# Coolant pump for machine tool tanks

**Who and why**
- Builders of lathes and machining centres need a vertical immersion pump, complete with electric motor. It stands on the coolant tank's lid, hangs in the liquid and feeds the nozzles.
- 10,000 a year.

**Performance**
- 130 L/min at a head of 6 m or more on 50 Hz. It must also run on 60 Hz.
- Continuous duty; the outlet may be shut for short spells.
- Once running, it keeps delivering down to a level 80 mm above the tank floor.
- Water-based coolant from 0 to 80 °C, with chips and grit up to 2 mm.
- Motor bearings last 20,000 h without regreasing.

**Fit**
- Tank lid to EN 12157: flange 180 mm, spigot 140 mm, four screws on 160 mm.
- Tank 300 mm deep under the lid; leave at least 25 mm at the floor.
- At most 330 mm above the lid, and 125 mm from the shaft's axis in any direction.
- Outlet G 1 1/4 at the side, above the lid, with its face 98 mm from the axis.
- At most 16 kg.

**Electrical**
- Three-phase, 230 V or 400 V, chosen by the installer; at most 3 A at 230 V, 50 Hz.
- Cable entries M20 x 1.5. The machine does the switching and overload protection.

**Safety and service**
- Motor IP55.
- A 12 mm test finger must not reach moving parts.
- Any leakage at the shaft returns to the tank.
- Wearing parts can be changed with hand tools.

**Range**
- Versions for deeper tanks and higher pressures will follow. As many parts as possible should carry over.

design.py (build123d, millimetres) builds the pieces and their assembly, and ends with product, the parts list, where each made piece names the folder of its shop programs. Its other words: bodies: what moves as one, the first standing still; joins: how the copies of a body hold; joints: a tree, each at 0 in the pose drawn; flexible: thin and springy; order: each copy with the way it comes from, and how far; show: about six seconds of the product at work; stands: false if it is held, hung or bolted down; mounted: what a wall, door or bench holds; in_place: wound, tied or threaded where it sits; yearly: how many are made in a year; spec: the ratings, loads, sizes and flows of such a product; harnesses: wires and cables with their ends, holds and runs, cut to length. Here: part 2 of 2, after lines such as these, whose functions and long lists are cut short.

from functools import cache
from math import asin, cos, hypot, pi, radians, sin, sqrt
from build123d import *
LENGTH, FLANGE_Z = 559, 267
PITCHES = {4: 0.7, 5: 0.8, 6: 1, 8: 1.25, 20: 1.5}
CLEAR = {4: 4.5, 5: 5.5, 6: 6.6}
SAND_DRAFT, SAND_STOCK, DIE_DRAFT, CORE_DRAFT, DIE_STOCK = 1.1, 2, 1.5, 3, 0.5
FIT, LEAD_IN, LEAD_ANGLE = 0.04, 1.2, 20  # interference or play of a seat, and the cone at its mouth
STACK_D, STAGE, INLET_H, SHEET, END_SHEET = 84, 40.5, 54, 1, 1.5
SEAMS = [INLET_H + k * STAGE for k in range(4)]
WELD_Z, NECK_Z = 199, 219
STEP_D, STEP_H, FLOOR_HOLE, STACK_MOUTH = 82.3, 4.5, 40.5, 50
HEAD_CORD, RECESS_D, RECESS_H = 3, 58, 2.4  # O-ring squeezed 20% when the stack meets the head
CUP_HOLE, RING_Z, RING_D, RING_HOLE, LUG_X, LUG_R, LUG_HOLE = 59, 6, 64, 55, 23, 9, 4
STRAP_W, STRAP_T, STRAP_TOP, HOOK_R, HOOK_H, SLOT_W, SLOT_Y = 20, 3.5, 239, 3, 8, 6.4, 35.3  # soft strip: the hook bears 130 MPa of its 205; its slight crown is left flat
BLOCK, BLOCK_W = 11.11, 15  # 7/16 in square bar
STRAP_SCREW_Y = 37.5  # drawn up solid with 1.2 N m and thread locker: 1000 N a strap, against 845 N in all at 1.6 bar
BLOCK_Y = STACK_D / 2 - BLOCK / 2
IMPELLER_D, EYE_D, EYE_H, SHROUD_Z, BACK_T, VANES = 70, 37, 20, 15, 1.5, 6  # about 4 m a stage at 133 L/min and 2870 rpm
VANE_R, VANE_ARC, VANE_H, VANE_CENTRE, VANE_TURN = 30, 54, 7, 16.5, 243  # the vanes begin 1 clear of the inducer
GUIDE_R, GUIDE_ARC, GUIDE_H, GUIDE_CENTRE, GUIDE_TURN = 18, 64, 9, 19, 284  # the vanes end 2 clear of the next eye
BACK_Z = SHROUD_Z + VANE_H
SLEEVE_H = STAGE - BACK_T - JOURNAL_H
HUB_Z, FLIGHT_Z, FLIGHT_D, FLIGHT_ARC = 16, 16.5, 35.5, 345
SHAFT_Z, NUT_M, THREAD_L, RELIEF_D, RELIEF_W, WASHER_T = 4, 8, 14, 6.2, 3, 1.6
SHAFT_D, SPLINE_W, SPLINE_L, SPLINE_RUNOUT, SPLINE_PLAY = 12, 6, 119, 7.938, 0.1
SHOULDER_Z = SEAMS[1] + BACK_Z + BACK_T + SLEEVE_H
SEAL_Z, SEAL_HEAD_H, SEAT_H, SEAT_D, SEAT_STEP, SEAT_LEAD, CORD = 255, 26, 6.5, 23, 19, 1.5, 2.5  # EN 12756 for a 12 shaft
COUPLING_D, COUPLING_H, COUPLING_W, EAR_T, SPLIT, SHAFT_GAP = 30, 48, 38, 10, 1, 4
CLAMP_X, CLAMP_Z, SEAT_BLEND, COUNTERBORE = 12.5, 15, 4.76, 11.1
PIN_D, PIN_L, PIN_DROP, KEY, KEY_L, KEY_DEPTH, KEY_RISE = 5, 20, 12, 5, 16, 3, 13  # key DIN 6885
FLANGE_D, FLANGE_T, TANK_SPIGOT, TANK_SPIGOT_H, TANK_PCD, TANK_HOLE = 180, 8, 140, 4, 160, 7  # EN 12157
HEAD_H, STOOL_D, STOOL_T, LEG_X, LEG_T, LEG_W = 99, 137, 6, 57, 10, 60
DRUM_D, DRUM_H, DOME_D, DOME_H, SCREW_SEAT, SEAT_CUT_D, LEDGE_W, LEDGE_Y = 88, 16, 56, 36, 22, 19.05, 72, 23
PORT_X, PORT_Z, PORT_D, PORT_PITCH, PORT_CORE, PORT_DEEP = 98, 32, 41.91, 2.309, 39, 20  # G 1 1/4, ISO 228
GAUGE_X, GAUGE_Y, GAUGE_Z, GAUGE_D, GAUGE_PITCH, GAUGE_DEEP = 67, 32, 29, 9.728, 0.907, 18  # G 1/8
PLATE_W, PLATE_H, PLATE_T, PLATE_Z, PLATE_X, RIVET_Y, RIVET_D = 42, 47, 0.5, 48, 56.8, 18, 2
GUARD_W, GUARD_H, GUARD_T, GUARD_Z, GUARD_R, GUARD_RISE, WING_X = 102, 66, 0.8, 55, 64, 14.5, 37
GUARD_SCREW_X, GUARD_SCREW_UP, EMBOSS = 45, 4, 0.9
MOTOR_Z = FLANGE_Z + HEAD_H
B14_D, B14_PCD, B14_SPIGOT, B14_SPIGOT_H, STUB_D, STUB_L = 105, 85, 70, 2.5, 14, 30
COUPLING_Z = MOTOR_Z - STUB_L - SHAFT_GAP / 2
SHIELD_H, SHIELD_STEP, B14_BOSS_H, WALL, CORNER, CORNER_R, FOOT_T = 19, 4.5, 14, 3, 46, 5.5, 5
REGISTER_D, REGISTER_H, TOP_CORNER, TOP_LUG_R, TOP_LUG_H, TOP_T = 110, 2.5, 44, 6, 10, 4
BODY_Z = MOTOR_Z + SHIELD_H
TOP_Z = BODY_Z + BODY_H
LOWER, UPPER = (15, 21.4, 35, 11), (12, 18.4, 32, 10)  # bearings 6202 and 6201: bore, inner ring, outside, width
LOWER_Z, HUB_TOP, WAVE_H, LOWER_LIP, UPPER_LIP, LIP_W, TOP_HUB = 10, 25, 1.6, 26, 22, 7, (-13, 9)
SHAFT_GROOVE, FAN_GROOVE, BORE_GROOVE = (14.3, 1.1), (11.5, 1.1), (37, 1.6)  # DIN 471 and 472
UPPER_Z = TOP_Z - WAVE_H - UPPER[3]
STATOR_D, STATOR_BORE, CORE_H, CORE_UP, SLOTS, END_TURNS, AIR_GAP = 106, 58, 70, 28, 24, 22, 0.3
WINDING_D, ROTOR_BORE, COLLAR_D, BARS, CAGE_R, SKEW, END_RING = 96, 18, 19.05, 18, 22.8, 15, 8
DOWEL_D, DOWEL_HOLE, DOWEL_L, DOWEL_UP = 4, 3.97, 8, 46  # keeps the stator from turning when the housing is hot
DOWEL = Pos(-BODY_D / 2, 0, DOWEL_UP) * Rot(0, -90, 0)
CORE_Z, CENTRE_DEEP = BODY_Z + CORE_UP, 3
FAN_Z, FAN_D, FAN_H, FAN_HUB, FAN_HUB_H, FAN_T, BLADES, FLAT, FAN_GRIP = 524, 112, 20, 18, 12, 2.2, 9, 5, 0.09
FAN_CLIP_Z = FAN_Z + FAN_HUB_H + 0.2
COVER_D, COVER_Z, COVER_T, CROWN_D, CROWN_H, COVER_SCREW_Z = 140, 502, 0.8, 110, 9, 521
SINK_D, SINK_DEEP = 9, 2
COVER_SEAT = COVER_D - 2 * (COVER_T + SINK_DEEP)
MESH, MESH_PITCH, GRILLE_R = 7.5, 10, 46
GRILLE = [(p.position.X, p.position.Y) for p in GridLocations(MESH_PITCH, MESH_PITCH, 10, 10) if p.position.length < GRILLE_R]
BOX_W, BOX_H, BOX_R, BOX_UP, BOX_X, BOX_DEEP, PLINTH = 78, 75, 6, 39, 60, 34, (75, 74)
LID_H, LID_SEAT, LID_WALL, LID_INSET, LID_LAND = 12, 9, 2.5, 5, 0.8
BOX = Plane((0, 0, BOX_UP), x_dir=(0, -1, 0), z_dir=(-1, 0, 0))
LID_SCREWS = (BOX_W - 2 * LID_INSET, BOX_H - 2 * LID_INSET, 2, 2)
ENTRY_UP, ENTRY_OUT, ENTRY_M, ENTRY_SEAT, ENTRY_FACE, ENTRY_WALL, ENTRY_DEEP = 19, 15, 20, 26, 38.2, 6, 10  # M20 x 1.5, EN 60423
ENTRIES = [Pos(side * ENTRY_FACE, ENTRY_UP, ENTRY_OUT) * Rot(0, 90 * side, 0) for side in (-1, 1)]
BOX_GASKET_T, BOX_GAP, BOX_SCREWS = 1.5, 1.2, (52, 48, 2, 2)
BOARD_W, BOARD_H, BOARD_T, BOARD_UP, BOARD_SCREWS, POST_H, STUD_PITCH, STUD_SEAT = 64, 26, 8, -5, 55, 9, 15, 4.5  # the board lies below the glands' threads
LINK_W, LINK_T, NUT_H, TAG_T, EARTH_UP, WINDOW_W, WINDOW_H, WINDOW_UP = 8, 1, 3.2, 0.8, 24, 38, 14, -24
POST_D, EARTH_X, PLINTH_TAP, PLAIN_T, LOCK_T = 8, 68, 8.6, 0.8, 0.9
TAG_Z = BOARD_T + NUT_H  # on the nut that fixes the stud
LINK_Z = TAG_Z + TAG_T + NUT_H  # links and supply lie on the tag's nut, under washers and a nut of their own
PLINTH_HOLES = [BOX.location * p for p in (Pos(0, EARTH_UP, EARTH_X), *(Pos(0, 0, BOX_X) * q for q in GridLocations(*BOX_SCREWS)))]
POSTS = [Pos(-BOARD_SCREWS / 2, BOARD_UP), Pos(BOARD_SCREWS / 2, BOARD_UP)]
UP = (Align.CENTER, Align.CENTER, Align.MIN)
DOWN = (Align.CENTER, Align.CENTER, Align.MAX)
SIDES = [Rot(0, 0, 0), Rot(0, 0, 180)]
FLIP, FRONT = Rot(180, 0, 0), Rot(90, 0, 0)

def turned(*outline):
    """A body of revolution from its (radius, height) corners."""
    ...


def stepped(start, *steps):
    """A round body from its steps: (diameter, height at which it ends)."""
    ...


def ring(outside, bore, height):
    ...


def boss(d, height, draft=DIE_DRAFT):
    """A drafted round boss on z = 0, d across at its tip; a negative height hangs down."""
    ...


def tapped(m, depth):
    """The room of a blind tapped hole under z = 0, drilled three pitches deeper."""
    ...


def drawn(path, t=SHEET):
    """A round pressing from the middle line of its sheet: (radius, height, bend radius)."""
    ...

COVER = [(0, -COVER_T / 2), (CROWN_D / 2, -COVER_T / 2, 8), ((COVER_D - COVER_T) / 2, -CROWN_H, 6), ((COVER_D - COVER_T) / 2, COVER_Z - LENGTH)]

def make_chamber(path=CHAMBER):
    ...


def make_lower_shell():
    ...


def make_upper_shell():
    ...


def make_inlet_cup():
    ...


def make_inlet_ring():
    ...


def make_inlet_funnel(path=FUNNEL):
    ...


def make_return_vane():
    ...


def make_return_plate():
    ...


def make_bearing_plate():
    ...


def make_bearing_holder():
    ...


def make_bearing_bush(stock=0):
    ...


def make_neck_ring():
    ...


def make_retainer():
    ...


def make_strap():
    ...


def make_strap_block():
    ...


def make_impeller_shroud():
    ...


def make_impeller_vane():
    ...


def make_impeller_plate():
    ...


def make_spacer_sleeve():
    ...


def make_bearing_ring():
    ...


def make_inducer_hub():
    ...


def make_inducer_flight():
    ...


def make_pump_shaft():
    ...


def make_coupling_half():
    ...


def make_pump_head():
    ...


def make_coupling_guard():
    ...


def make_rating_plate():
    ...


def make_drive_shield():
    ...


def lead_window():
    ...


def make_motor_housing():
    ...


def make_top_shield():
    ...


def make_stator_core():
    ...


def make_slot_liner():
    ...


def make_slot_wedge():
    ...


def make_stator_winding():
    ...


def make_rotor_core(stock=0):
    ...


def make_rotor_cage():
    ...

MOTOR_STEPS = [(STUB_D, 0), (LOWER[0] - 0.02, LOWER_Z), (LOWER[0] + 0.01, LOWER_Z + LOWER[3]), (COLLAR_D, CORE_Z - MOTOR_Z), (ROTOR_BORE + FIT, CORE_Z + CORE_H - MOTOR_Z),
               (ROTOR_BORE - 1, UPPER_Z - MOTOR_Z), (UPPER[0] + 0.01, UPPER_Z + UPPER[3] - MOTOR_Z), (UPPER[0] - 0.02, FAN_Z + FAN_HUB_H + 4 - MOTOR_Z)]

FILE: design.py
def make_motor_shaft():
    with BuildPart() as shaft:
        add(stepped(-STUB_L, *MOTOR_STEPS))
        ends = shaft.edges().filter_by(GeomType.CIRCLE).sort_by(Axis.Z)
        chamfer([ends[0], ends[-1]], 0.8)
        add(turned((STUB_D / 2, 0), (STUB_D / 2 + 1, 0), (STUB_D / 2 + 1, 2 * LEAD_IN)), mode=Mode.SUBTRACT)  # lead-in for bearing and lip seal
        with Locations((0, 0, CORE_Z + CORE_H - MOTOR_Z)):  # and for the rotor core
            Cone((ROTOR_BORE + FIT) / 2, (ROTOR_BORE - 1) / 2, 2 * LEAD_IN, align=UP)
        with Locations(Pos(0, 0, -STUB_L), Pos(0, 0, MOTOR_STEPS[-1][1]) * FLIP):  # centres for grinding
            Cone(CENTRE_DEEP / sqrt(3), 0, CENTRE_DEEP, align=UP, mode=Mode.SUBTRACT)
        for groove, z in ((SHAFT_GROOVE, LOWER_Z - SHAFT_GROOVE[1]), (FAN_GROOVE, FAN_CLIP_Z - MOTOR_Z)):
            with Locations((0, 0, z)):
                add(ring(COLLAR_D, *groove), mode=Mode.SUBTRACT)
        with BuildSketch(Plane.XZ.offset(STUB_D / 2 - KEY_DEPTH)):
            with Locations((0, COUPLING_Z + KEY_RISE - MOTOR_Z)):
                SlotOverall(KEY_L, KEY, rotation=90)
        extrude(amount=KEY, mode=Mode.SUBTRACT)
        with Locations((0, -FLAT, FAN_Z - MOTOR_Z)):  # drives the fan
            Box(COLLAR_D, FLAT, FAN_H, align=(Align.CENTER, Align.MAX, Align.MIN), mode=Mode.SUBTRACT)
    return shaft.part


def make_fan():
    with BuildPart() as fan:
        add(boss(FAN_D, FAN_T))
        add(boss(FAN_HUB, FAN_HUB_H, 1))
        with BuildSketch(Plane.XY.offset(FAN_T)):
            with PolarLocations(FAN_D / 2 - 0.5, BLADES):
                Rectangle(FAN_D / 3, FAN_T, align=(Align.MAX, Align.CENTER))
        extrude(amount=FAN_H - FAN_T, taper=1)
        with BuildSketch(Plane.XY.offset(FAN_HUB_H / 2)):  # a press fit, tightest where the two cores meet
            Circle((MOTOR_STEPS[-1][0] - FAN_GRIP) / 2)
            with Locations((0, -FLAT)):
                Rectangle(FAN_HUB, FLAT, align=(Align.CENTER, Align.MAX), mode=Mode.SUBTRACT)
        extrude(amount=FAN_HUB_H, both=True, taper=-0.55, mode=Mode.SUBTRACT)
    return fan.part


def cover_pressing():
    with BuildPart() as cover:
        add(drawn(COVER, COVER_T))
        with BuildSketch():
            with Locations(*GRILLE):
                RectangleRounded(MESH, MESH, 1)
        extrude(amount=-2 * COVER_T, mode=Mode.SUBTRACT)
        with Locations(Pos(0, 0, COVER_SCREW_Z - LENGTH) * FRONT):
            Hole(CLEAR[4] / 2)
    return cover.part


def make_fan_cover():
    seats = [side * Pos(0, -COVER_SEAT / 2, COVER_SCREW_Z - LENGTH) * FRONT for side in SIDES]
    r, deep = SINK_D / 2, SINK_DEEP + COVER_T
    with BuildPart() as dimples:  # the screws' heads lie sunk in them
        with Locations(*seats):
            Cone(r + 0.3, r + 0.3 + deep, deep, align=UP)
        Cylinder(COVER_D / 2 - COVER_T / 2, LENGTH, mode=Mode.INTERSECT)
    with BuildPart() as cover:
        add(cover_pressing())
        add(dimples.part)
        with Locations(*seats), Locations((0, 0, COVER_T)):
            Cone(r, r + deep, deep, align=UP, mode=Mode.SUBTRACT)
            Hole(CLEAR[4] / 2, deep)
    return cover.part


def box_mouth(corner, pads=False):
    """The inside of the terminal box, less the bosses of the lid's screws and the pads for the glands' threads."""
    with BuildSketch() as mouth:
        Rectangle(BOX_W - 2 * WALL, BOX_H - 2 * WALL)
        with GridLocations(*LID_SCREWS):
            Circle(corner, mode=Mode.SUBTRACT)
        if pads:
            with Locations((0, ENTRY_UP - ENTRY_M / 2 - 2)), GridLocations(BOX_W, 0, 2, 1):
                Rectangle(2 * ENTRY_WALL, BOX_H, align=(Align.CENTER, Align.MIN), mode=Mode.SUBTRACT)
        offset(amount=-2)
        offset(amount=2)
    return mouth.sketch


@cache
def box_casting():
    with BuildPart() as box:
        with BuildSketch(Plane.XY.offset(BOX_DEEP)):
            RectangleRounded(BOX_W, BOX_H, BOX_R)
        extrude(amount=-BOX_DEEP, taper=1)
        with BuildSketch(Plane.XY.offset(BOX_DEEP)):
            add(box_mouth(3.8, pads=True))
        extrude(amount=WALL - BOX_DEEP, taper=DIE_DRAFT, mode=Mode.SUBTRACT)
        with Locations(*POSTS):
            add(boss(POST_D, POST_H))
        fillet(box.faces().filter_by(Axis.Z).sort_by(Axis.Z)[1].edges(), 0.7)
        with Locations(*POSTS):  # cored for the tap drill
            add(boss(2.5, POST_H), mode=Mode.SUBTRACT)
        with Locations((0, 0, BOX_DEEP)), GridLocations(*LID_SCREWS):
            add(boss(2.5, -7, 2), mode=Mode.SUBTRACT)
        with GridLocations(*BOX_SCREWS):
            add(boss(CLEAR[4], WALL, CORE_DRAFT), mode=Mode.SUBTRACT)
        with Locations((0, EARTH_UP)):
            add(boss(POST_D + 2, WALL, CORE_DRAFT), mode=Mode.SUBTRACT)
        extrude(lead_window(), amount=WALL, taper=5, mode=Mode.SUBTRACT)
    return box.part


def make_terminal_box():
    with BuildPart() as box:
        add(box_casting())
        with Locations(*ENTRIES):
            add(stepped(-ENTRY_DEEP, (ENTRY_M, 0), (ENTRY_SEAT, 2)), mode=Mode.SUBTRACT)
        with Locations(*POSTS):
            Hole(4 / 2)  # M4
        with Locations((0, 0, BOX_DEEP)), GridLocations(*LID_SCREWS):
            add(tapped(4, 9), mode=Mode.SUBTRACT)
    return box.part


def make_box_lid():
    with BuildPart() as lid:
        with BuildSketch():
            RectangleRounded(BOX_W + 1, BOX_H + 1, BOX_R + 0.5)
        extrude(amount=LID_H, taper=2)
        fillet(lid.edges().group_by(Axis.Z)[-1], 2.5)
        extrude(box_mouth(LID_INSET + 2.5), amount=LID_H - LID_WALL, taper=4, mode=Mode.SUBTRACT)
        fillet(lid.faces().filter_by(Axis.Z).sort_by(Axis.Z)[1].edges(), 0.8)
        with BuildSketch():  # room for the gasket; the bare lip round it seats on the box's bare rim, which limits the squeeze and earths the lid
            RectangleRounded(BOX_W - 2 * LID_LAND, BOX_H - 2 * LID_LAND, BOX_R - LID_LAND)
        extrude(amount=BOX_GAP, taper=4, mode=Mode.SUBTRACT)
        with GridLocations(*LID_SCREWS):
            add(boss(CLEAR[4] - 0.3, LID_H, CORE_DRAFT), mode=Mode.SUBTRACT)
        with BuildSketch(Plane.XY.offset(LID_H)):  # the screws' heads sit in sunk corners
            with GridLocations(BOX_W, BOX_H, 2, 2):
                RectangleRounded(4 * LID_INSET, 4 * LID_INSET, LID_INSET)
        extrude(amount=LID_SEAT - LID_H, taper=5, mode=Mode.SUBTRACT)
    return lid.part


def make_lid_gasket():
    with BuildPart() as gasket:
        with BuildSketch():
            RectangleRounded(BOX_W, BOX_H, BOX_R)
            offset(amount=-LID_LAND - 0.1)
            add(box_mouth(LID_INSET), mode=Mode.SUBTRACT)
            with GridLocations(*LID_SCREWS):
                Circle(4 / 2 + 0.1, mode=Mode.SUBTRACT)
        extrude(amount=BOX_GASKET_T)
    return gasket.part


def make_box_gasket():
    with BuildPart() as gasket:
        with BuildSketch():
            RectangleRounded(*PLINTH, 3)
            add(lead_window(), mode=Mode.SUBTRACT)
            with Locations((0, EARTH_UP), *GridLocations(*BOX_SCREWS)):
                Circle(POST_D / 2 + 0.5, mode=Mode.SUBTRACT)
        extrude(amount=BOX_GASKET_T)
    return gasket.part


def make_terminal_board():
    with BuildPart() as board:
        with BuildSketch():
            RectangleRounded(BOARD_W, BOARD_H, 5)
        extrude(amount=BOARD_T, taper=DIE_DRAFT)
        with BuildSketch():  # pockets keep the studs from turning
            with GridLocations(STUD_PITCH, STUD_PITCH, 3, 2):
                RegularPolygon(3.7, 6, major_radius=False)
        extrude(amount=STUD_SEAT, taper=DIE_DRAFT, mode=Mode.SUBTRACT)
        with Locations(*GridLocations(STUD_PITCH, STUD_PITCH, 3, 2), *GridLocations(BOARD_SCREWS, 0, 2, 1)):
            add(boss(4.3, BOARD_T, 1), mode=Mode.SUBTRACT)
    return board.part


def make_terminal_link():
    with BuildPart() as link:
        with BuildSketch():
            SlotCenterToCenter(STUD_PITCH, LINK_W)
            with GridLocations(STUD_PITCH, 0, 2, 1):
                Circle(CLEAR[4] / 2, mode=Mode.SUBTRACT)
        extrude(amount=LINK_T)
    return link.part


# ---------------------------------------------------------------- Bought parts
def hexagon(flats, height):
    with BuildPart() as prism:
        with BuildSketch():
            RegularPolygon(flats / 2, 6, major_radius=False)
        extrude(amount=height)
    return prism.part


def make_screw(m, length, head, height, edge, key=0):
    """A round head with a hexagon socket for the key, or else a cross recess."""
    with BuildPart() as screw:
        add(stepped(-length, (m, 0), (head, height)))
        fillet(screw.edges().sort_by(Axis.Z)[-1], edge)
        with Locations((0, 0, height / 2)):
            if key:
                add(hexagon(key, height), mode=Mode.SUBTRACT)
            else:
                with PolarLocations(0, 2, angular_range=180):
                    Box(m, m / 4, height, align=UP, mode=Mode.SUBTRACT)
    return screw.part


def make_bolt(m, length, flats, height):
    with BuildPart() as bolt:
        add(hexagon(flats, height))
        Cylinder(m / 2, length, align=DOWN)
    return bolt.part


def make_nut(m, flats, height, collar=0):
    with BuildPart() as nut:
        add(hexagon(flats, height))
        Cylinder(flats / 2 - 0.4, height + collar, align=UP)
        Hole(m / 2)
    return nut.part


def make_blanking_plug():
    with BuildPart() as plug:
        add(stepped(-6, (ENTRY_M, 0), (24, 3.5)))
        fillet(plug.edges().sort_by(Axis.Z)[-1], 1)
        with Locations((0, 0, 3.5)):
            Box(12, 2, 4, rotation=(0, 0, 50), mode=Mode.SUBTRACT)
    return plug.part


def make_entry_membrane():
    """Its skin lies deep in the open entry and shuts it, until the installer's gland or conduit takes its place"""
    with BuildPart() as membrane:
        add(stepped(-5.5, (ENTRY_M, 0), (24, 1)))
        add(stepped(-4.7, (ENTRY_M - 3, 1)), mode=Mode.SUBTRACT)
    return membrane.part


def make_rivet():
    with BuildPart() as rivet:
        add(stepped(-5, (RIVET_D + 0.04, 0), (3.5, 1.2)))
        fillet(rivet.edges().sort_by(Axis.Z)[-1], 1)
    return rivet.part


def make_bearing(bore, shoulder, outside, width):
    """Shielded and greased for life: the inner ring, and the outer ring in one with its shields and a torus for the balls"""
    with BuildPart() as inner:
        add(ring(shoulder, bore, width))
        with Locations((0, 0, width / 2)):
            Torus((bore + outside) / 4, width / 4 + 0.03, mode=Mode.SUBTRACT)
    with BuildPart() as outer:
        add(ring(outside, shoulder + 0.1, width))
        with Locations((0, 0, width / 2)):
            Torus((bore + outside) / 4, width / 4)
    return inner.part, outer.part


def make_key():
    with BuildPart() as key:
        with BuildSketch():
            SlotOverall(KEY_L, KEY)
        extrude(amount=KEY)
        chamfer(key.faces().filter_by(Axis.Z).edges(), 0.3)
    return key.part


def make_circlip(outside, bore, t, gap, lug_r):
    with BuildPart() as clip:
        add(ring(outside, bore, t))
        Box(gap, outside, 2 * t, align=(Align.CENTER, Align.MAX, Align.CENTER), mode=Mode.SUBTRACT)
        with Locations((0, -sqrt(lug_r ** 2 - (gap / 2 + 1.6 * t) ** 2))), GridLocations(gap + 3.2 * t, 0, 2, 1):
            add(ring(3.4 * t, 1.7 * t, t))
    return clip.part


def make_wave_washer(outside=31.6, bore=26.4, t=0.4):
    wave = (WAVE_H + 0.2 - t) / 2  # 3 high when free; drawn near its fitted height, 0.2 into the shield
    rims = [Edge.make_spline([(d / 2 * cos(a), d / 2 * sin(a), wave + wave * cos(3 * a)) for a in map(radians, range(0, 360, 10))], periodic=True) for d in (bore, outside)]
    with BuildPart() as washer:
        extrude(Face.make_surface_from_curves(*rims), amount=t, dir=(0, 0, 1))
    return washer.part


def make_lip_seal(bore, outside):
    """With a dust lip at its back; the room between the lips is packed with grease."""
    r, rim = bore / 2 - 0.1, outside / 2
    return turned((r + 1, 0), (rim - 0.5, 0), (rim, 0.5), (rim, LIP_W - 0.5), (rim - 0.5, LIP_W), (rim - 1.5, LIP_W), (rim - 1.5, 2), (r + 2.2, 2), (r + 2.2, 6.5), (r + 1.5, 6.5),
                  (r, 5), (r + 1.2, 2.5), (r, 1.5))


def make_seal_seat():
    with BuildPart() as seat:
        add(stepped(0, (SEAT_D - 0.1, SEAT_H / 2), (SEAT_STEP, SEAT_H)))
        Hole(SHAFT_D / 2 + 0.5)
    return seat.part


def make_seal_head():
    with BuildPart() as head:  # driver, spring, carrier, O-ring and carbide face as one body at its fitted length
        add(stepped(0, (22, 5), (19, 16), (22, SEAL_HEAD_H - 2), (18, SEAL_HEAD_H)))
        add(stepped(0, (SHAFT_D - 2 * FIT, SEAL_HEAD_H - 4), (SHAFT_D + 2, SEAL_HEAD_H)), mode=Mode.SUBTRACT)
    return head.part


# ---------------------------------------------------------------- Places
def at(z):
    return Pos(0, 0, z)


IN_BOX = at(BODY_Z) * BOX.location * at(BOX_X)
ON_BOARD = IN_BOX * Pos(0, BOARD_UP, POST_H)
STUDS = [ON_BOARD * p for p in GridLocations(STUD_PITCH, STUD_PITCH, 3, 2)]
ON_EARTH = at(BODY_Z) * PLINTH_HOLES[0]
HALVES = [side * at(COUPLING_Z) * FRONT for side in SIDES]
CLAMPS = [p * Pos(CLAMP_X, z, -EAR_T) * FLIP for p in HALVES for z in (-CLAMP_Z, CLAMP_Z)]
GUARDS = [side * Pos(0, -LEG_W / 2, FLANGE_Z + GUARD_Z) * FRONT for side in SIDES]
ON_LEG = Plane((-PLATE_X, 0, FLANGE_Z + PLATE_Z), x_dir=BOX.x_dir, z_dir=BOX.z_dir).location
ON_GAUGE = Pos(GAUGE_X, GAUGE_Y, FLANGE_Z + GAUGE_Z) * Rot(-90, 0, 0)
WORKING, GUIDED = SEAMS[:2], SEAMS[1:3]
RETURN_Z = -STEP_H - GUIDE_H - SHEET

if __name__ == "__main__":
    chamber, return_vane, impeller_vane, guard, half = make_chamber(), make_return_vane(), make_impeller_vane(), make_coupling_guard(), make_coupling_half()
    (m4x8, m4x10, m4x16), m4_nut = [make_screw(4, length, 8, 3.1, 1.7) for length in (8, 10, 16)], make_nut(4, 7, NUT_H)
    liner, wedge, m4_washer, m4_lock = make_slot_liner(), make_slot_wedge(), ring(9, 4.3, PLAIN_T), ring(7.6, 4.1, LOCK_T)
    (lower_inner, lower_outer), (upper_inner, upper_outer) = make_bearing(*LOWER), make_bearing(*UPPER)
    assembly = Compound(children=[
        at(FLANGE_Z) * make_pump_head(),  # Pump head-1
        at(NECK_Z - RECESS_H / 2) * Torus((STACK_MOUTH + HEAD_CORD) / 2, HEAD_CORD / 2),  # Head O-ring-1
        at(NECK_Z) * make_upper_shell(),  # Upper shell-1
        at(SEAMS[-1]) * make_lower_shell(),  # Lower shell-1
        *[at(z) * chamber for z in SEAMS[:-1]],  # Chamber
        *[at(z - STEP_H - GUIDE_H) * p * Rot(0, 0, GUIDE_TURN) * return_vane for z in GUIDED for p in PolarLocations(GUIDE_CENTRE, VANES)],  # Return vane
        at(GUIDED[0] + RETURN_Z) * make_bearing_plate(),  # Bearing plate-1
        at(GUIDED[0] + RETURN_Z) * make_bearing_holder(),  # Bearing holder-1
        at(GUIDED[0] + RETURN_Z) * make_bearing_bush(),  # Bearing bush-1
        at(GUIDED[1] + RETURN_Z) * make_return_plate(),  # Return plate-1
        *[at(z - STEP_H + SHEET) * make_neck_ring() for z in WORKING],  # Neck ring
        *[at(z - STEP_H + SHEET) * make_retainer() for z in WORKING],  # Retainer
        at(0) * make_inlet_cup(),  # Inlet cup-1
        at(RING_Z) * make_inlet_ring(),  # Inlet ring-1
        at(RING_Z + SHEET) * make_inlet_funnel(),  # Inlet funnel-1
        *[side * make_strap() for side in SIDES],  # Strap
        *[side * Pos(0, -BLOCK_Y, STRAP_TOP - BLOCK / 2) * make_strap_block() for side in SIDES],  # Strap block
        *[side * Pos(0, -STRAP_SCREW_Y, FLANGE_Z + SCREW_SEAT) * ring(12, 6.4, WASHER_T) for side in SIDES],  # Strap washer
        *[side * Pos(0, -STRAP_SCREW_Y, FLANGE_Z + SCREW_SEAT + WASHER_T) * make_screw(6, 60, 10, 6, 0.5, 5) for side in SIDES],  # Strap screw
        at(SHAFT_Z) * make_pump_shaft(),  # Pump shaft-1
        *[at(z + BACK_Z) * make_impeller_plate() for z in WORKING],  # Impeller plate
        *[at(z + SHROUD_Z) * make_impeller_shroud() for z in WORKING],  # Impeller shroud
        *[at(z + SHROUD_Z) * p * Rot(0, 0, VANE_TURN) * impeller_vane for z in WORKING for p in PolarLocations(VANE_CENTRE, VANES)],  # Impeller vane
        at(WORKING[0] + BACK_Z + BACK_T) * make_bearing_ring(),  # Bearing ring-1
        *[at(z - SLEEVE_H) * make_spacer_sleeve() for z in (WORKING[1] + BACK_Z, SHOULDER_Z)],  # Spacer sleeve
        at(HUB_Z) * make_inducer_hub(),  # Inducer hub-1
        at(FLIGHT_Z) * Rot(0, 0, -105) * make_inducer_flight(),  # Inducer flight-1
        at(HUB_Z - WASHER_T) * ring(16, 8.4, WASHER_T),  # Shaft washer-1
        at(HUB_Z - WASHER_T) * FLIP * make_nut(NUT_M, 13, 6.8, 2.4),  # Shaft nut-1
        at(SEAL_Z) * make_seal_head(),  # Seal head-1
        at(SEAL_Z + SEAL_HEAD_H) * make_seal_seat(),  # Seal seat-1
        at(SEAL_Z + SEAL_HEAD_H + 0.75 * SEAT_H) * Torus((SEAT_STEP + CORD) / 2, CORD / 2),  # Seat O-ring-1
        *[p * half for p in HALVES],  # Coupling half
        *[p * make_screw(6, 20, 10, 6, 0.5, 5) for p in CLAMPS],  # Coupling screw
        Pos(0, PIN_L / 2, COUPLING_Z - PIN_DROP) * FRONT * stepped(0, (PIN_D, PIN_L)),  # Drive pin-1
        Pos(0, KEY_DEPTH - STUB_D / 2, COUPLING_Z + KEY_RISE) * FRONT * Rot(0, 0, 90) * make_key(),  # Key-1
        *[p * guard for p in GUARDS],  # Coupling guard
        *[p * Pos(x, GUARD_SCREW_UP, GUARD_T) * m4x8 for p in GUARDS for x in (-GUARD_SCREW_X, GUARD_SCREW_X)],  # Guard screw
        ON_LEG * make_rating_plate(),  # Rating plate-1
        *[ON_LEG * Pos(x, 0, PLATE_T) * make_rivet() for x in (-RIVET_Y, RIVET_Y)],  # Plate rivet
        ON_GAUGE * ring(14, 10.2, 1),  # Sealing ring-1
        ON_GAUGE * at(1) * make_screw(GAUGE_D, 8, 14, 3, 0.5, 5),  # Gauge plug-1
        *[at(MOTOR_Z - STOOL_T) * p * Rot(180, 0, 30) * make_bolt(6, 16, 10, 4) for p in PolarLocations(B14_PCD / 2, 4, 45)],  # Motor bolt
        at(MOTOR_Z) * make_drive_shield(),  # Drive shield-1
        at(BODY_Z) * make_motor_housing(),  # Motor housing-1
        at(TOP_Z) * make_top_shield(),  # Top shield-1
        *[at(BODY_Z + FOOT_T) * p * make_screw(5, 16, 9.5, 2.75, 2.4, 3) for p in GridLocations(2 * CORNER, 2 * CORNER, 2, 2)],  # Housing screw
        *[at(TOP_Z + TOP_T) * p * make_screw(5, 14, 9.5, 2.75, 2.4, 3) for p in GridLocations(2 * TOP_CORNER, 2 * TOP_CORNER, 2, 2)],  # Shield screw
        at(CORE_Z) * make_stator_core(),  # Stator core-1
        at(BODY_Z) * DOWEL * FLIP * stepped(0, (DOWEL_D, DOWEL_L)),  # Stator dowel-1
        *[at(CORE_Z) * p * liner for p in PolarLocations(0, SLOTS)],  # Slot liner
        *[at(CORE_Z) * p * wedge for p in PolarLocations(0, SLOTS)],  # Slot wedge
        at(CORE_Z) * make_stator_winding(),  # Stator winding-1
        at(CORE_Z) * make_rotor_core(),  # Rotor core-1
        at(CORE_Z) * make_rotor_cage(),  # Rotor cage-1
        at(MOTOR_Z) * make_motor_shaft(),  # Motor shaft-1
        at(MOTOR_Z + LOWER_Z) * lower_inner,  # Lower bearing inner-1
        at(MOTOR_Z + LOWER_Z) * lower_outer,  # Lower bearing outer-1
        at(UPPER_Z) * upper_inner,  # Upper bearing inner-1
        at(UPPER_Z) * upper_outer,  # Upper bearing outer-1
        at(MOTOR_Z + LOWER_Z - 1) * make_circlip(18, SHAFT_GROOVE[0], 1, 3.3, 9.1),  # Shaft circlip-1
        at(MOTOR_Z + LOWER_Z + LOWER[3]) * make_circlip(BORE_GROOVE[0], 31, 1.5, 6.8, 14.9),  # Bore circlip-1
        at(TOP_Z - WAVE_H) * make_wave_washer(),  # Wave washer-1
        at(MOTOR_Z) * make_lip_seal(LOWER[0], LOWER_LIP),  # Lower lip seal-1
        at(TOP_Z + LIP_W) * FLIP * make_lip_seal(UPPER[0], UPPER_LIP),  # Upper lip seal-1
        at(FAN_Z) * make_fan(),  # Fan-1
        at(FAN_CLIP_Z) * make_circlip(15, FAN_GROOVE[0], 1, 2.6, 7.7),  # Fan circlip-1
        at(LENGTH) * make_fan_cover(),  # Fan cover-1
        *[side * Pos(0, SINK_DEEP - COVER_D / 2, COVER_SCREW_Z) * FRONT * make_screw(4, 8, 7.6, 2.2, 1.9, 2.5) for side in SIDES],  # Cover screw
        IN_BOX * at(-(BOX_GAP + BOX_GASKET_T) / 2) * make_box_gasket(),  # Box gasket-1
        IN_BOX * make_terminal_box(),  # Terminal box-1
        *[IN_BOX * at(WALL) * p * make_screw(4, 10, 7.6, 2.2, 1.9, 2.5) for p in GridLocations(*BOX_SCREWS)],  # Box screw
        ON_BOARD * make_terminal_board(),  # Terminal board-1
        *[ON_BOARD * at(BOARD_T) * p * m4x16 for p in GridLocations(BOARD_SCREWS, 0, 2, 1)],  # Board screw
        *[p * at(STUD_SEAT) * FLIP * make_bolt(4, 20, 7, 2.8) for p in STUDS],  # Terminal stud
        *[ON_BOARD * at(LINK_Z) * p * Rot(0, 0, 90) * make_terminal_link() for p in GridLocations(STUD_PITCH, 0, 3, 1)],  # Terminal link
        *[p * at(z) * Rot(0, 0, 90) * m4_nut for z in (BOARD_T, TAG_Z + TAG_T, LINK_Z + LINK_T + PLAIN_T + LOCK_T) for p in STUDS],  # Terminal nut
        *[p * at(LINK_Z + LINK_T) * m4_washer for p in STUDS],  # Terminal washer
        *[p * at(LINK_Z + LINK_T + PLAIN_T) * m4_lock for p in STUDS],  # Terminal lock washer
        *[ON_EARTH * at(z) * m4_washer for z in (0, PLAIN_T)],  # Earth plain washer
        ON_EARTH * at(2 * PLAIN_T) * m4_lock,  # Earth washer-1
        ON_EARTH * at(2 * PLAIN_T + LOCK_T) * m4x10,  # Earth screw-1
        IN_BOX * at(BOX_DEEP + (BOX_GAP - BOX_GASKET_T) / 2) * make_lid_gasket(),  # Lid gasket-1
        IN_BOX * at(BOX_DEEP) * make_box_lid(),  # Box lid-1
        *[IN_BOX * at(BOX_DEEP + LID_SEAT) * p * m4x16 for p in GridLocations(*LID_SCREWS)],  # Lid screw
        IN_BOX * ENTRIES[0] * make_blanking_plug(),  # Blanking plug-1
        IN_BOX * ENTRIES[1] * make_entry_membrane(),  # Entry membrane-1
    ])


# ---------------------------------------------------------------- Product
def copies(name, last, first=1):
    return [f"{name}-{k}" for k in range(first, last + 1)]


def vanes(name, stage):
    return copies(name, VANES * stage, VANES * (stage - 1) + 1)


def put(what, way=None, travel=None):
    return {"put": [what] if isinstance(what, str) else what, **({"from": way, "travel": travel} if way else {})}


def lead(net, column, row):
    """A winding's end, from the lower end turns through the window to its stud; those of the upper row pass between the lower studs."""
    y = (1 - column) * STUD_PITCH
    lane = y - row * STUD_PITCH / 2
    tag = [-(BOX_X + POST_H + TAG_Z), y, BODY_Z + BOX_UP + BOARD_UP + (row - 0.5) * STUD_PITCH]
    root = [-sqrt((WINDING_D / 2) ** 2 - (0.65 * lane) ** 2), 0.65 * lane, BODY_Z + BOX_UP + WINDOW_UP - 2]
    return {"name": f"Lead {net}", "after": "Board screw-2",
            "ends": {"coil": {"on": "Stator winding-1", "by": "lead", "at": root, "out": LEFT},
                     "stud": {"on": f"Terminal stud-{2 * column + row + 1}", "by": "ring M4", "at": tag, "out": [0, -0.64 * row, 0.23 * row - 1], "row": LEFT}},
            "runs": [["coil", 42 + 12 * row, "stud"]],
            "wires": [[net, "coil.1", "stud.1", "AWG20 silicone red", 1.44]]}


ABOVE, BELOW, AHEAD, BEHIND, LEFT = [0, 0, 1], [0, 0, -1], [0, -1, 0], [0, 1, 0], [-1, 0, 0]
STAINLESS, BLACK = "stainless steel 304", "black paint"
MADE = {
    ("cast iron", BLACK): ["Pump head"],
    ("cast iron", "blackened steel"): ["Coupling half"],  # the finish is black phosphate on iron
    (STAINLESS, "stainless steel"): ["Upper shell", "Lower shell", "Chamber", "Return vane", "Bearing plate", "Return plate", "Retainer", "Inlet cup", "Inlet ring",
                                     "Inlet funnel", "Strap", "Strap block", "Impeller plate", "Impeller shroud", "Impeller vane", "Spacer sleeve", "Inducer hub",
                                     "Inducer flight", "Bearing holder", "Coupling guard"],
    ("stainless steel 316", "stainless steel"): ["Pump shaft"],
    ("ceramic SiC", "dark grey ceramic"): ["Bearing bush"],
    ("ceramic Al2O3", "white ceramic"): ["Bearing ring"],
    ("rubber NBR", "black rubber"): ["Box gasket", "Lid gasket"],
    ("aluminium 5052-H32", "aluminium"): ["Rating plate"],
    ("aluminium A380", BLACK): ["Drive shield", "Motor housing", "Top shield", "Terminal box", "Box lid"],
    ("aluminium 99.7%", "aluminium"): ["Rotor cage"],
    ("electrical steel M400-50A", "steel"): ["Stator core", "Rotor core"],
    ("copper winding", "copper"): ["Stator winding"],
    ("polyester film", "white plastic"): ["Slot liner", "Slot wedge"],
    ("steel C45", "blackened steel"): ["Motor shaft"],
    ("PA6-GF30", "black plastic"): ["Fan"],
    ("steel DC01", BLACK): ["Fan cover"],
    ("BMC", "black plastic"): ["Terminal board"],
    ("brass C260", "brass"): ["Terminal link"],
}
A2, BRASS, ZINC = {"material": STAINLESS, "finish": "stainless steel"}, {"material": "brass", "finish": "brass"}, {"finish": "zinc steel"}
SEAL = {"bought": "mechanical seal EN 12756 KU 012, tungsten carbide faces, FKM, 30 N spring", "material": "tungsten carbide",
        "finish": "stainless steel"}  # only the faces are carbide; the rest is stainless steel and FKM
LOCK, RUBBER = {"material": "spring steel", "finish": "blackened spring steel"}, {"material": "rubber", "finish": "black rubber"}  # the lip seals have a steel case and spring
SPRING = {**LOCK, "flexible": True}
BOUGHT = {
    "Strap screw": {"bought": "ISO4762 M6x60", **A2}, "Shaft washer": {"bought": "ISO7089 M8", **A2}, "Shaft nut": {"bought": "ISO7040 M8", **A2},
    "Seal head": {**SEAL, "grams": 30}, "Seal seat": {**SEAL, "grams": 20}, "Seat O-ring": {"bought": "ORING 19x2.5", "material": "rubber FKM"},
    "Head O-ring": {"bought": "ORING 50x3", "material": "rubber FKM"}, "Strap washer": {"bought": "ISO7089 M6", **A2},
    "Coupling screw": {"bought": "ISO4762 M6x20"}, "Drive pin": {"bought": "ISO2338 5x20"},  # the screws take 5 N m and thread locker, which is not listed
    "Key": {"bought": "parallel key DIN6885 A 5 x 5 x 16, steel C45", "material": "steel C45", "finish": "bright steel", "grams": 2.9},
    "Guard screw": {"bought": "ISO7045 M4x8", **A2}, "Cover screw": {"bought": "ISO7380 M4x8", **ZINC}, "Motor bolt": {"bought": "ISO4017 M6x16"},
    "Plate rivet": {"bought": "grooved pin 2 x 5, round head, steel, ISO 8746", "material": "mild steel", "finish": "zinc steel", "grams": 0.2},
    "Sealing ring": {"bought": "flat sealing ring DIN 7603 10 x 14 x 1, copper, for M10", "material": "copper, annealed", "finish": "copper", "grams": 0.6},
    "Gauge plug": {"bought": "screw plug DIN908 G1/8, steel, hexagon socket 5", "material": "mild steel S235", "finish": "zinc steel", "grams": 7.1,
                   "threads": [{"male": True, "d": GAUGE_D, "pitch": GAUGE_PITCH, "from": [0, 0, 0], "to": [0, 0, -8]}]},
    "Housing screw": {"bought": "ISO7380 M5x16", **ZINC}, "Shield screw": {"bought": "ISO7380 M5x14", **ZINC}, "Stator dowel": {"bought": "ISO2338 4x8"},
    "Lower bearing inner": {"bought": "BEARING 6202"}, "Lower bearing outer": {"bought": "BEARING 6202"},
    "Upper bearing inner": {"bought": "BEARING 6201"}, "Upper bearing outer": {"bought": "BEARING 6201"},
    "Shaft circlip": {"bought": "shaft circlip DIN 471 15 x 1, groove 14.3 x 1.1", **SPRING, "grams": 0.7},
    "Fan circlip": {"bought": "shaft circlip DIN 471 12 x 1, groove 11.5 x 1.1", **SPRING, "grams": 0.5},
    "Bore circlip": {"bought": "bore circlip DIN 472 35 x 1.5, groove 37 x 1.6", **SPRING, "grams": 3.3},
    "Wave washer": {"bought": "wave spring washer for bearing 6201, 31.6 x 26.4 x 0.4, free height 3, 50 N at 1.6", **SPRING, "grams": 0.7},
    "Lower lip seal": {"bought": "rotary shaft seal 15 x 26 x 7, type AS, nbr", **RUBBER, "grams": 5.5},
    "Upper lip seal": {"bought": "rotary shaft seal 12 x 22 x 7, type AS, nbr", **RUBBER, "grams": 4.1},
    "Board screw": {"bought": "ISO7045 M4x16"}, "Terminal stud": {"bought": "ISO4017 M4x20", **BRASS}, "Terminal nut": {"bought": "ISO4032 M4", **BRASS},
    **dict.fromkeys(("Terminal washer", "Earth plain washer"), {"bought": "ISO7089 M4"}),
    **dict.fromkeys(("Terminal lock washer", "Earth washer"), {"bought": "spring lock washer M4, DIN 127 B, 4.1 x 7.6 x 0.9", **LOCK, "grams": 0.2}),
    "Earth screw": {"bought": "ISO7045 M4x10"}, "Box screw": {"bought": "ISO7380 M4x10", **ZINC}, "Lid screw": {"bought": "ISO7045 M4x16"},
    "Blanking plug": {"bought": "cable entry blanking plug M20 x 1.5, polyamide, with sealing lip", "material": "PA6", "finish": "black plastic", "grams": 4,
                      "threads": [{"male": True, "d": ENTRY_M, "pitch": PITCHES[ENTRY_M], "from": [0, 0, 0], "to": [0, 0, -6]}]},
    "Entry membrane": {"bought": "screw-in membrane grommet M20 x 1.5, blind, IP66", "material": "TPE", "finish": "black plastic", "grams": 1.2,
                       "threads": [{"male": True, "d": ENTRY_M, "pitch": PITCHES[ENTRY_M], "from": [0, 0, 0], "to": [0, 0, -5.5]}]},
}
STAGES = (1, 2)
RETURN_PLATES = {1: "Bearing plate-1", 2: "Return plate-1"}

product = {
    "name": "Vertical immersion coolant pump",
    "yearly": 10000,
    "pieces": {**{name: {"folder": name.lower().replace(" ", "_"), "material": material, "finish": finish} for (material, finish), names in MADE.items() for name in names},
               "Neck ring": {"folder": "neck_ring", "material": "PTFE", "finish": "white plastic", "flexible": True},
               **BOUGHT},
    "bodies": {"casing": ["Pump head-1"],
               "rotor": ["Motor shaft-1", "Rotor core-1", "Rotor cage-1", "Lower bearing inner-1", "Upper bearing inner-1", "Shaft circlip-1", "Fan-1", "Fan circlip-1", "Key-1",
                         *copies("Coupling half", 2), *copies("Coupling screw", 4), "Drive pin-1", "Pump shaft-1", "Seal head-1",
                         *copies("Spacer sleeve", 2), "Bearing ring-1", *copies("Impeller plate", 2), *copies("Impeller shroud", 2), *copies("Impeller vane", 2 * VANES), "Inducer hub-1",
                         "Inducer flight-1", "Shaft washer-1", "Shaft nut-1"]},

    "joins": [  # the welds are laser welds, made in fixtures
        *[[v, f"{plate}-{s}", "weld"] for s in STAGES for v in vanes("Impeller vane", s) for plate in ("Impeller plate", "Impeller shroud")],
        *[[v, other, "weld"] for s in STAGES for v in vanes("Return vane", s) for other in (f"Chamber-{s + 1}", RETURN_PLATES[s])],
        *[[f"Retainer-{s}", f"Chamber-{s}", "weld"] for s in STAGES],
        ["Bearing holder-1", "Bearing plate-1", "weld"], ["Bearing bush-1", "Bearing holder-1", "press"],  # the warmed holder shrinks round the bush
        ["Upper shell-1", "Lower shell-1", "weld"], ["Inlet funnel-1", "Inlet ring-1", "weld"],
        ["Inlet ring-1", "Inlet cup-1", "weld"], ["Inducer flight-1", "Inducer hub-1", "weld"],
        *[[f"Strap block-{k}", f"Strap-{k}", "weld"] for k in (1, 2)],
        *[[h, shaft, "clamp"] for h in copies("Coupling half", 2) for shaft in ("Motor shaft-1", "Pump shaft-1")],
        *[[rivet, "Pump head-1", "press"] for rivet in copies("Plate rivet", 2)],
        ["Seal head-1", "Pump shaft-1", "press"],  # pushed on by hand; its rubber grips the shaft
        ["Stator core-1", "Motor housing-1", "press"],  # shrunk into the heated housing
        ["Stator dowel-1", "Motor housing-1", "press"],  # a maker reams its hole through housing and core together
        *[[liner, other, "glue"] for liner in copies("Slot liner", SLOTS) for other in ("Stator core-1", "Stator winding-1")],  # the wound stator is dipped in varnish
        *[[wedge, "Stator winding-1", "glue"] for wedge in copies("Slot wedge", SLOTS)],
        ["Lid gasket-1", "Box lid-1", "glue"],
        ["Rotor cage-1", "Rotor core-1", "overmould"],  # die cast in the core's slots
        *[[piece, "Motor shaft-1", "press"] for piece in ("Rotor core-1", "Lower bearing inner-1", "Upper bearing inner-1", "Fan-1")],
        ["Lower lip seal-1", "Drive shield-1", "press"], ["Upper lip seal-1", "Top shield-1", "press"]],  # their rims are 0.2 oversize
    "joints": [{"name": "run", "type": "hinge", "on": "casing", "moves": "rotor", "at": [0, 0, MOTOR_Z + LOWER_Z], "axis": BELOW}],
    "harnesses": [lead(net, column, row) for row, nets in enumerate((("U1", "V1", "W1"), ("W2", "U2", "V2"))) for column, net in enumerate(nets)],  # linked in delta
    "order": [
        *[{"group": f"impeller {s}", "steps": [put(f"Impeller plate-{s}"), put(vanes("Impeller vane", s), BELOW, 15), put(f"Impeller shroud-{s}", BELOW, 25)]} for s in STAGES],
        {"group": "inducer", "steps": [put("Inducer hub-1"), put("Inducer flight-1", BELOW, 65)]},
        {"group": "outlet chamber", "steps": [put("Lower shell-1"), put("Upper shell-1", ABOVE, 25)]},
        {"group": "bearing", "steps": [put("Bearing plate-1"), put("Bearing holder-1", BELOW, 15)]},
        {"group": "chamber 3", "steps": [put("Chamber-3"), put(vanes("Return vane", 2), BELOW, 15), put("Return plate-1", BELOW, 15)]},
        {"group": "chamber 2", "steps": [put("Chamber-2"), put(vanes("Return vane", 1), BELOW, 15), put("@bearing", BELOW, 15),
                                         put("Retainer-2", ABOVE, 50), put("Bearing bush-1", ABOVE, 60), put("Neck ring-2", ABOVE, 50)]},
        {"group": "chamber 1", "steps": [put("Chamber-1"), put("Retainer-1", ABOVE, 50),
                                         put("Neck ring-1", ABOVE, 50)]},  # each slit ring is wound in under its retainer, end first
        {"group": "throat", "steps": [put("Inlet ring-1"), put("Inlet funnel-1", ABOVE, 30)]},
        {"group": "inlet", "steps": [put("Inlet cup-1"), put("@throat", ABOVE, 60)]},
        *[{"group": f"strap {k}", "steps": [put(f"Strap-{k}"), put(f"Strap block-{k}", ABOVE, 20)]} for k in (1, 2)],
        {"group": "stator", "steps": [put("Stator core-1"), put(copies("Slot liner", SLOTS), ABOVE, 80), put(copies("Slot wedge", SLOTS), ABOVE, 80),
                                      {"put": ["Stator winding-1"], "in_place": "wound"}]},  # the inserter draws coils and wedges in together
        {"group": "frame", "steps": [put("Motor housing-1"), put("@stator", ABOVE, 130), put("Stator dowel-1", LEFT, 20)]},
        {"group": "cage rotor", "steps": [put("Rotor core-1"), put("Rotor cage-1", BELOW, CORE_H + 2 * END_RING),  # the cage comes in molten
                                          put("Motor shaft-1", BELOW, 145), put(["Upper bearing inner-1", "Upper bearing outer-1"], ABOVE, 50)]},
        {"group": "terminals", "steps": [put("Terminal board-1"), put(copies("Terminal stud", 6), [1, 0, 0], 25), put(copies("Terminal nut", 6), LEFT, 20)]},
        {"group": "sealed shield", "steps": [put("Top shield-1"), put("Upper lip seal-1", BELOW, 25)]},
        {"group": "lid", "steps": [put("Box lid-1"), put("Lid gasket-1", [1, 0, 0], 10)]},
        {"group": "motor", "steps": [
            put("Drive shield-1"), put(["Lower bearing inner-1", "Lower bearing outer-1"], ABOVE, 25), put("Bore circlip-1", ABOVE, 15),
            put("@cage rotor", ABOVE, 65), put("Shaft circlip-1", BELOW, 45), put("Lower lip seal-1", BELOW, 45),
            put("@frame", ABOVE, 170),
            *[{"put": [f"Housing screw-{k}"], "path": [[0, 0, 20], [0, (-1) ** k * 30, 0]]} for k in range(1, 5)],
            put("Wave washer-1", ABOVE, 35), put("@sealed shield", ABOVE, 45), put(copies("Shield screw", 4), ABOVE, 20),
            put("Fan-1", ABOVE, 25), put("Fan circlip-1", ABOVE, 15), put("Fan cover-1", ABOVE, 55), put("Cover screw-1", AHEAD, 15), put("Cover screw-2", BEHIND, 15),
            put("Box gasket-1", LEFT, 15), put("Terminal box-1", LEFT, 15), put(copies("Box screw", 4), LEFT, 45),
            put("@terminals", LEFT, 40), put(copies("Board screw", 2), LEFT, 45), put(copies("Terminal nut", 12, 7), LEFT, 25),
            put(copies("Terminal link", 3), LEFT, 20), put(copies("Terminal washer", 6), LEFT, 20), put(copies("Terminal lock washer", 6), LEFT, 20), put(copies("Terminal nut", 18, 13), LEFT, 20),
            put("Earth plain washer-1", LEFT, 35), put("Earth plain washer-2", LEFT, 35), put("Earth washer-1", LEFT, 35), put("Earth screw-1", LEFT, 40),
            put("Blanking plug-1", BEHIND, 15), put("Entry membrane-1", AHEAD, 15), put("@lid", LEFT, 15), put(copies("Lid screw", 4), LEFT, 25), put("Key-1", AHEAD, 10)]},
        put("Pump head-1"), put("Rating plate-1", LEFT, 40), put(copies("Plate rivet", 2), LEFT, 45), put("Sealing ring-1", BEHIND, 20), put("Gauge plug-1", BEHIND, 20),
        put("Seat O-ring-1", BELOW, 85), put(["Seal seat-1", "Seal head-1"], BELOW, 85), put("Pump shaft-1", BELOW, 125),  # the seal's head rides in on the shaft
        put("Head O-ring-1", BELOW, 220), put("@outlet chamber", BELOW, 220), put("@chamber 3", BELOW, 180),
        put("Spacer sleeve-2", BELOW, 145), put("@impeller 2", BELOW, 120), put("Spacer sleeve-1", BELOW, 120), put("Bearing ring-1", BELOW, 95),
        put("@chamber 2", BELOW, 135), put("@impeller 1", BELOW, 80), put("@chamber 1", BELOW, 95), put("@inducer", BELOW, 80),
        put("Shaft washer-1", BELOW, 20), put("Shaft nut-1", BELOW, 20), put("@inlet", BELOW, 55),
        *[{"put": [f"@strap {k}"], "path": [[0, 0, -HOOK_H], [0, way * 20, 0]]} for k, way in ((1, -1), (2, 1))],
        put("Strap washer-1", AHEAD, 30), put("Strap washer-2", BEHIND, 30),
        *[{"put": [f"Strap screw-{k}"], "path": [[0, 0, 62], [0, way * 60, 0]]} for k, way in ((1, -1), (2, 1))],
        put("Drive pin-1", AHEAD, 30), put("@motor", ABOVE, 40), put(copies("Motor bolt", 4), BELOW, 20),
        put("Coupling half-1", BEHIND, 95), put("Coupling half-2", AHEAD, 95), put(copies("Coupling screw", 2), BEHIND, 30), put(copies("Coupling screw", 4, 3), AHEAD, 30),
        put("Coupling guard-1", AHEAD, 65), put("Coupling guard-2", BEHIND, 65), put(copies("Guard screw", 2), AHEAD, 15), put(copies("Guard screw", 4, 3), BEHIND, 15)],
    "show": [{"move": {"run": 360}, "seconds": 1.5}, {"move": {"run": 2880}, "seconds": 4.5, "steady": True}],
    "stands": False,
    "mounted": ["Pump head-1"],
    "spec": {"size": [204, FLANGE_D, LENGTH], "grams": 14600,
             "volts": 230, "watts": 550,  # three-phase, and the power at the shaft; fuses and overload relay are the machine's
             "ip": 55,  # the motor's; in use the installer's gland seals the entry and relieves the cable
             "mates": [["Pump head-1", "G1 1/4"], ["Pump head-1", "PCD 160"], ["Drive shield-1", "IEC 71 B14 motor"], ["Motor shaft-1", "keyed shaft 14"],
                       ["Terminal box-1", "M20x1.5"]],  # the motor's flange and shaft mate inside the product
             "loads": [{"joint": "run", "newton_metres": 1.8}, {"in": "Pump head-1", "bar": 1.6}, {"in": "Chamber-3", "bar": 1.6}, {"on": "Pump shaft-1", "newtons": 200, "way": BELOW}],
             "flows": [{"of": "coolant", "bar": 1.6,  # the most that it reaches, with the outlet shut at 60 Hz; its duty at 50 Hz is 133 L/min at 0.75 bar
                        "in": [-20, 0, RING_Z + 4], "out": [PORT_X - 5, 0, FLANGE_Z + PORT_Z], "bore": 5.5}]},
}
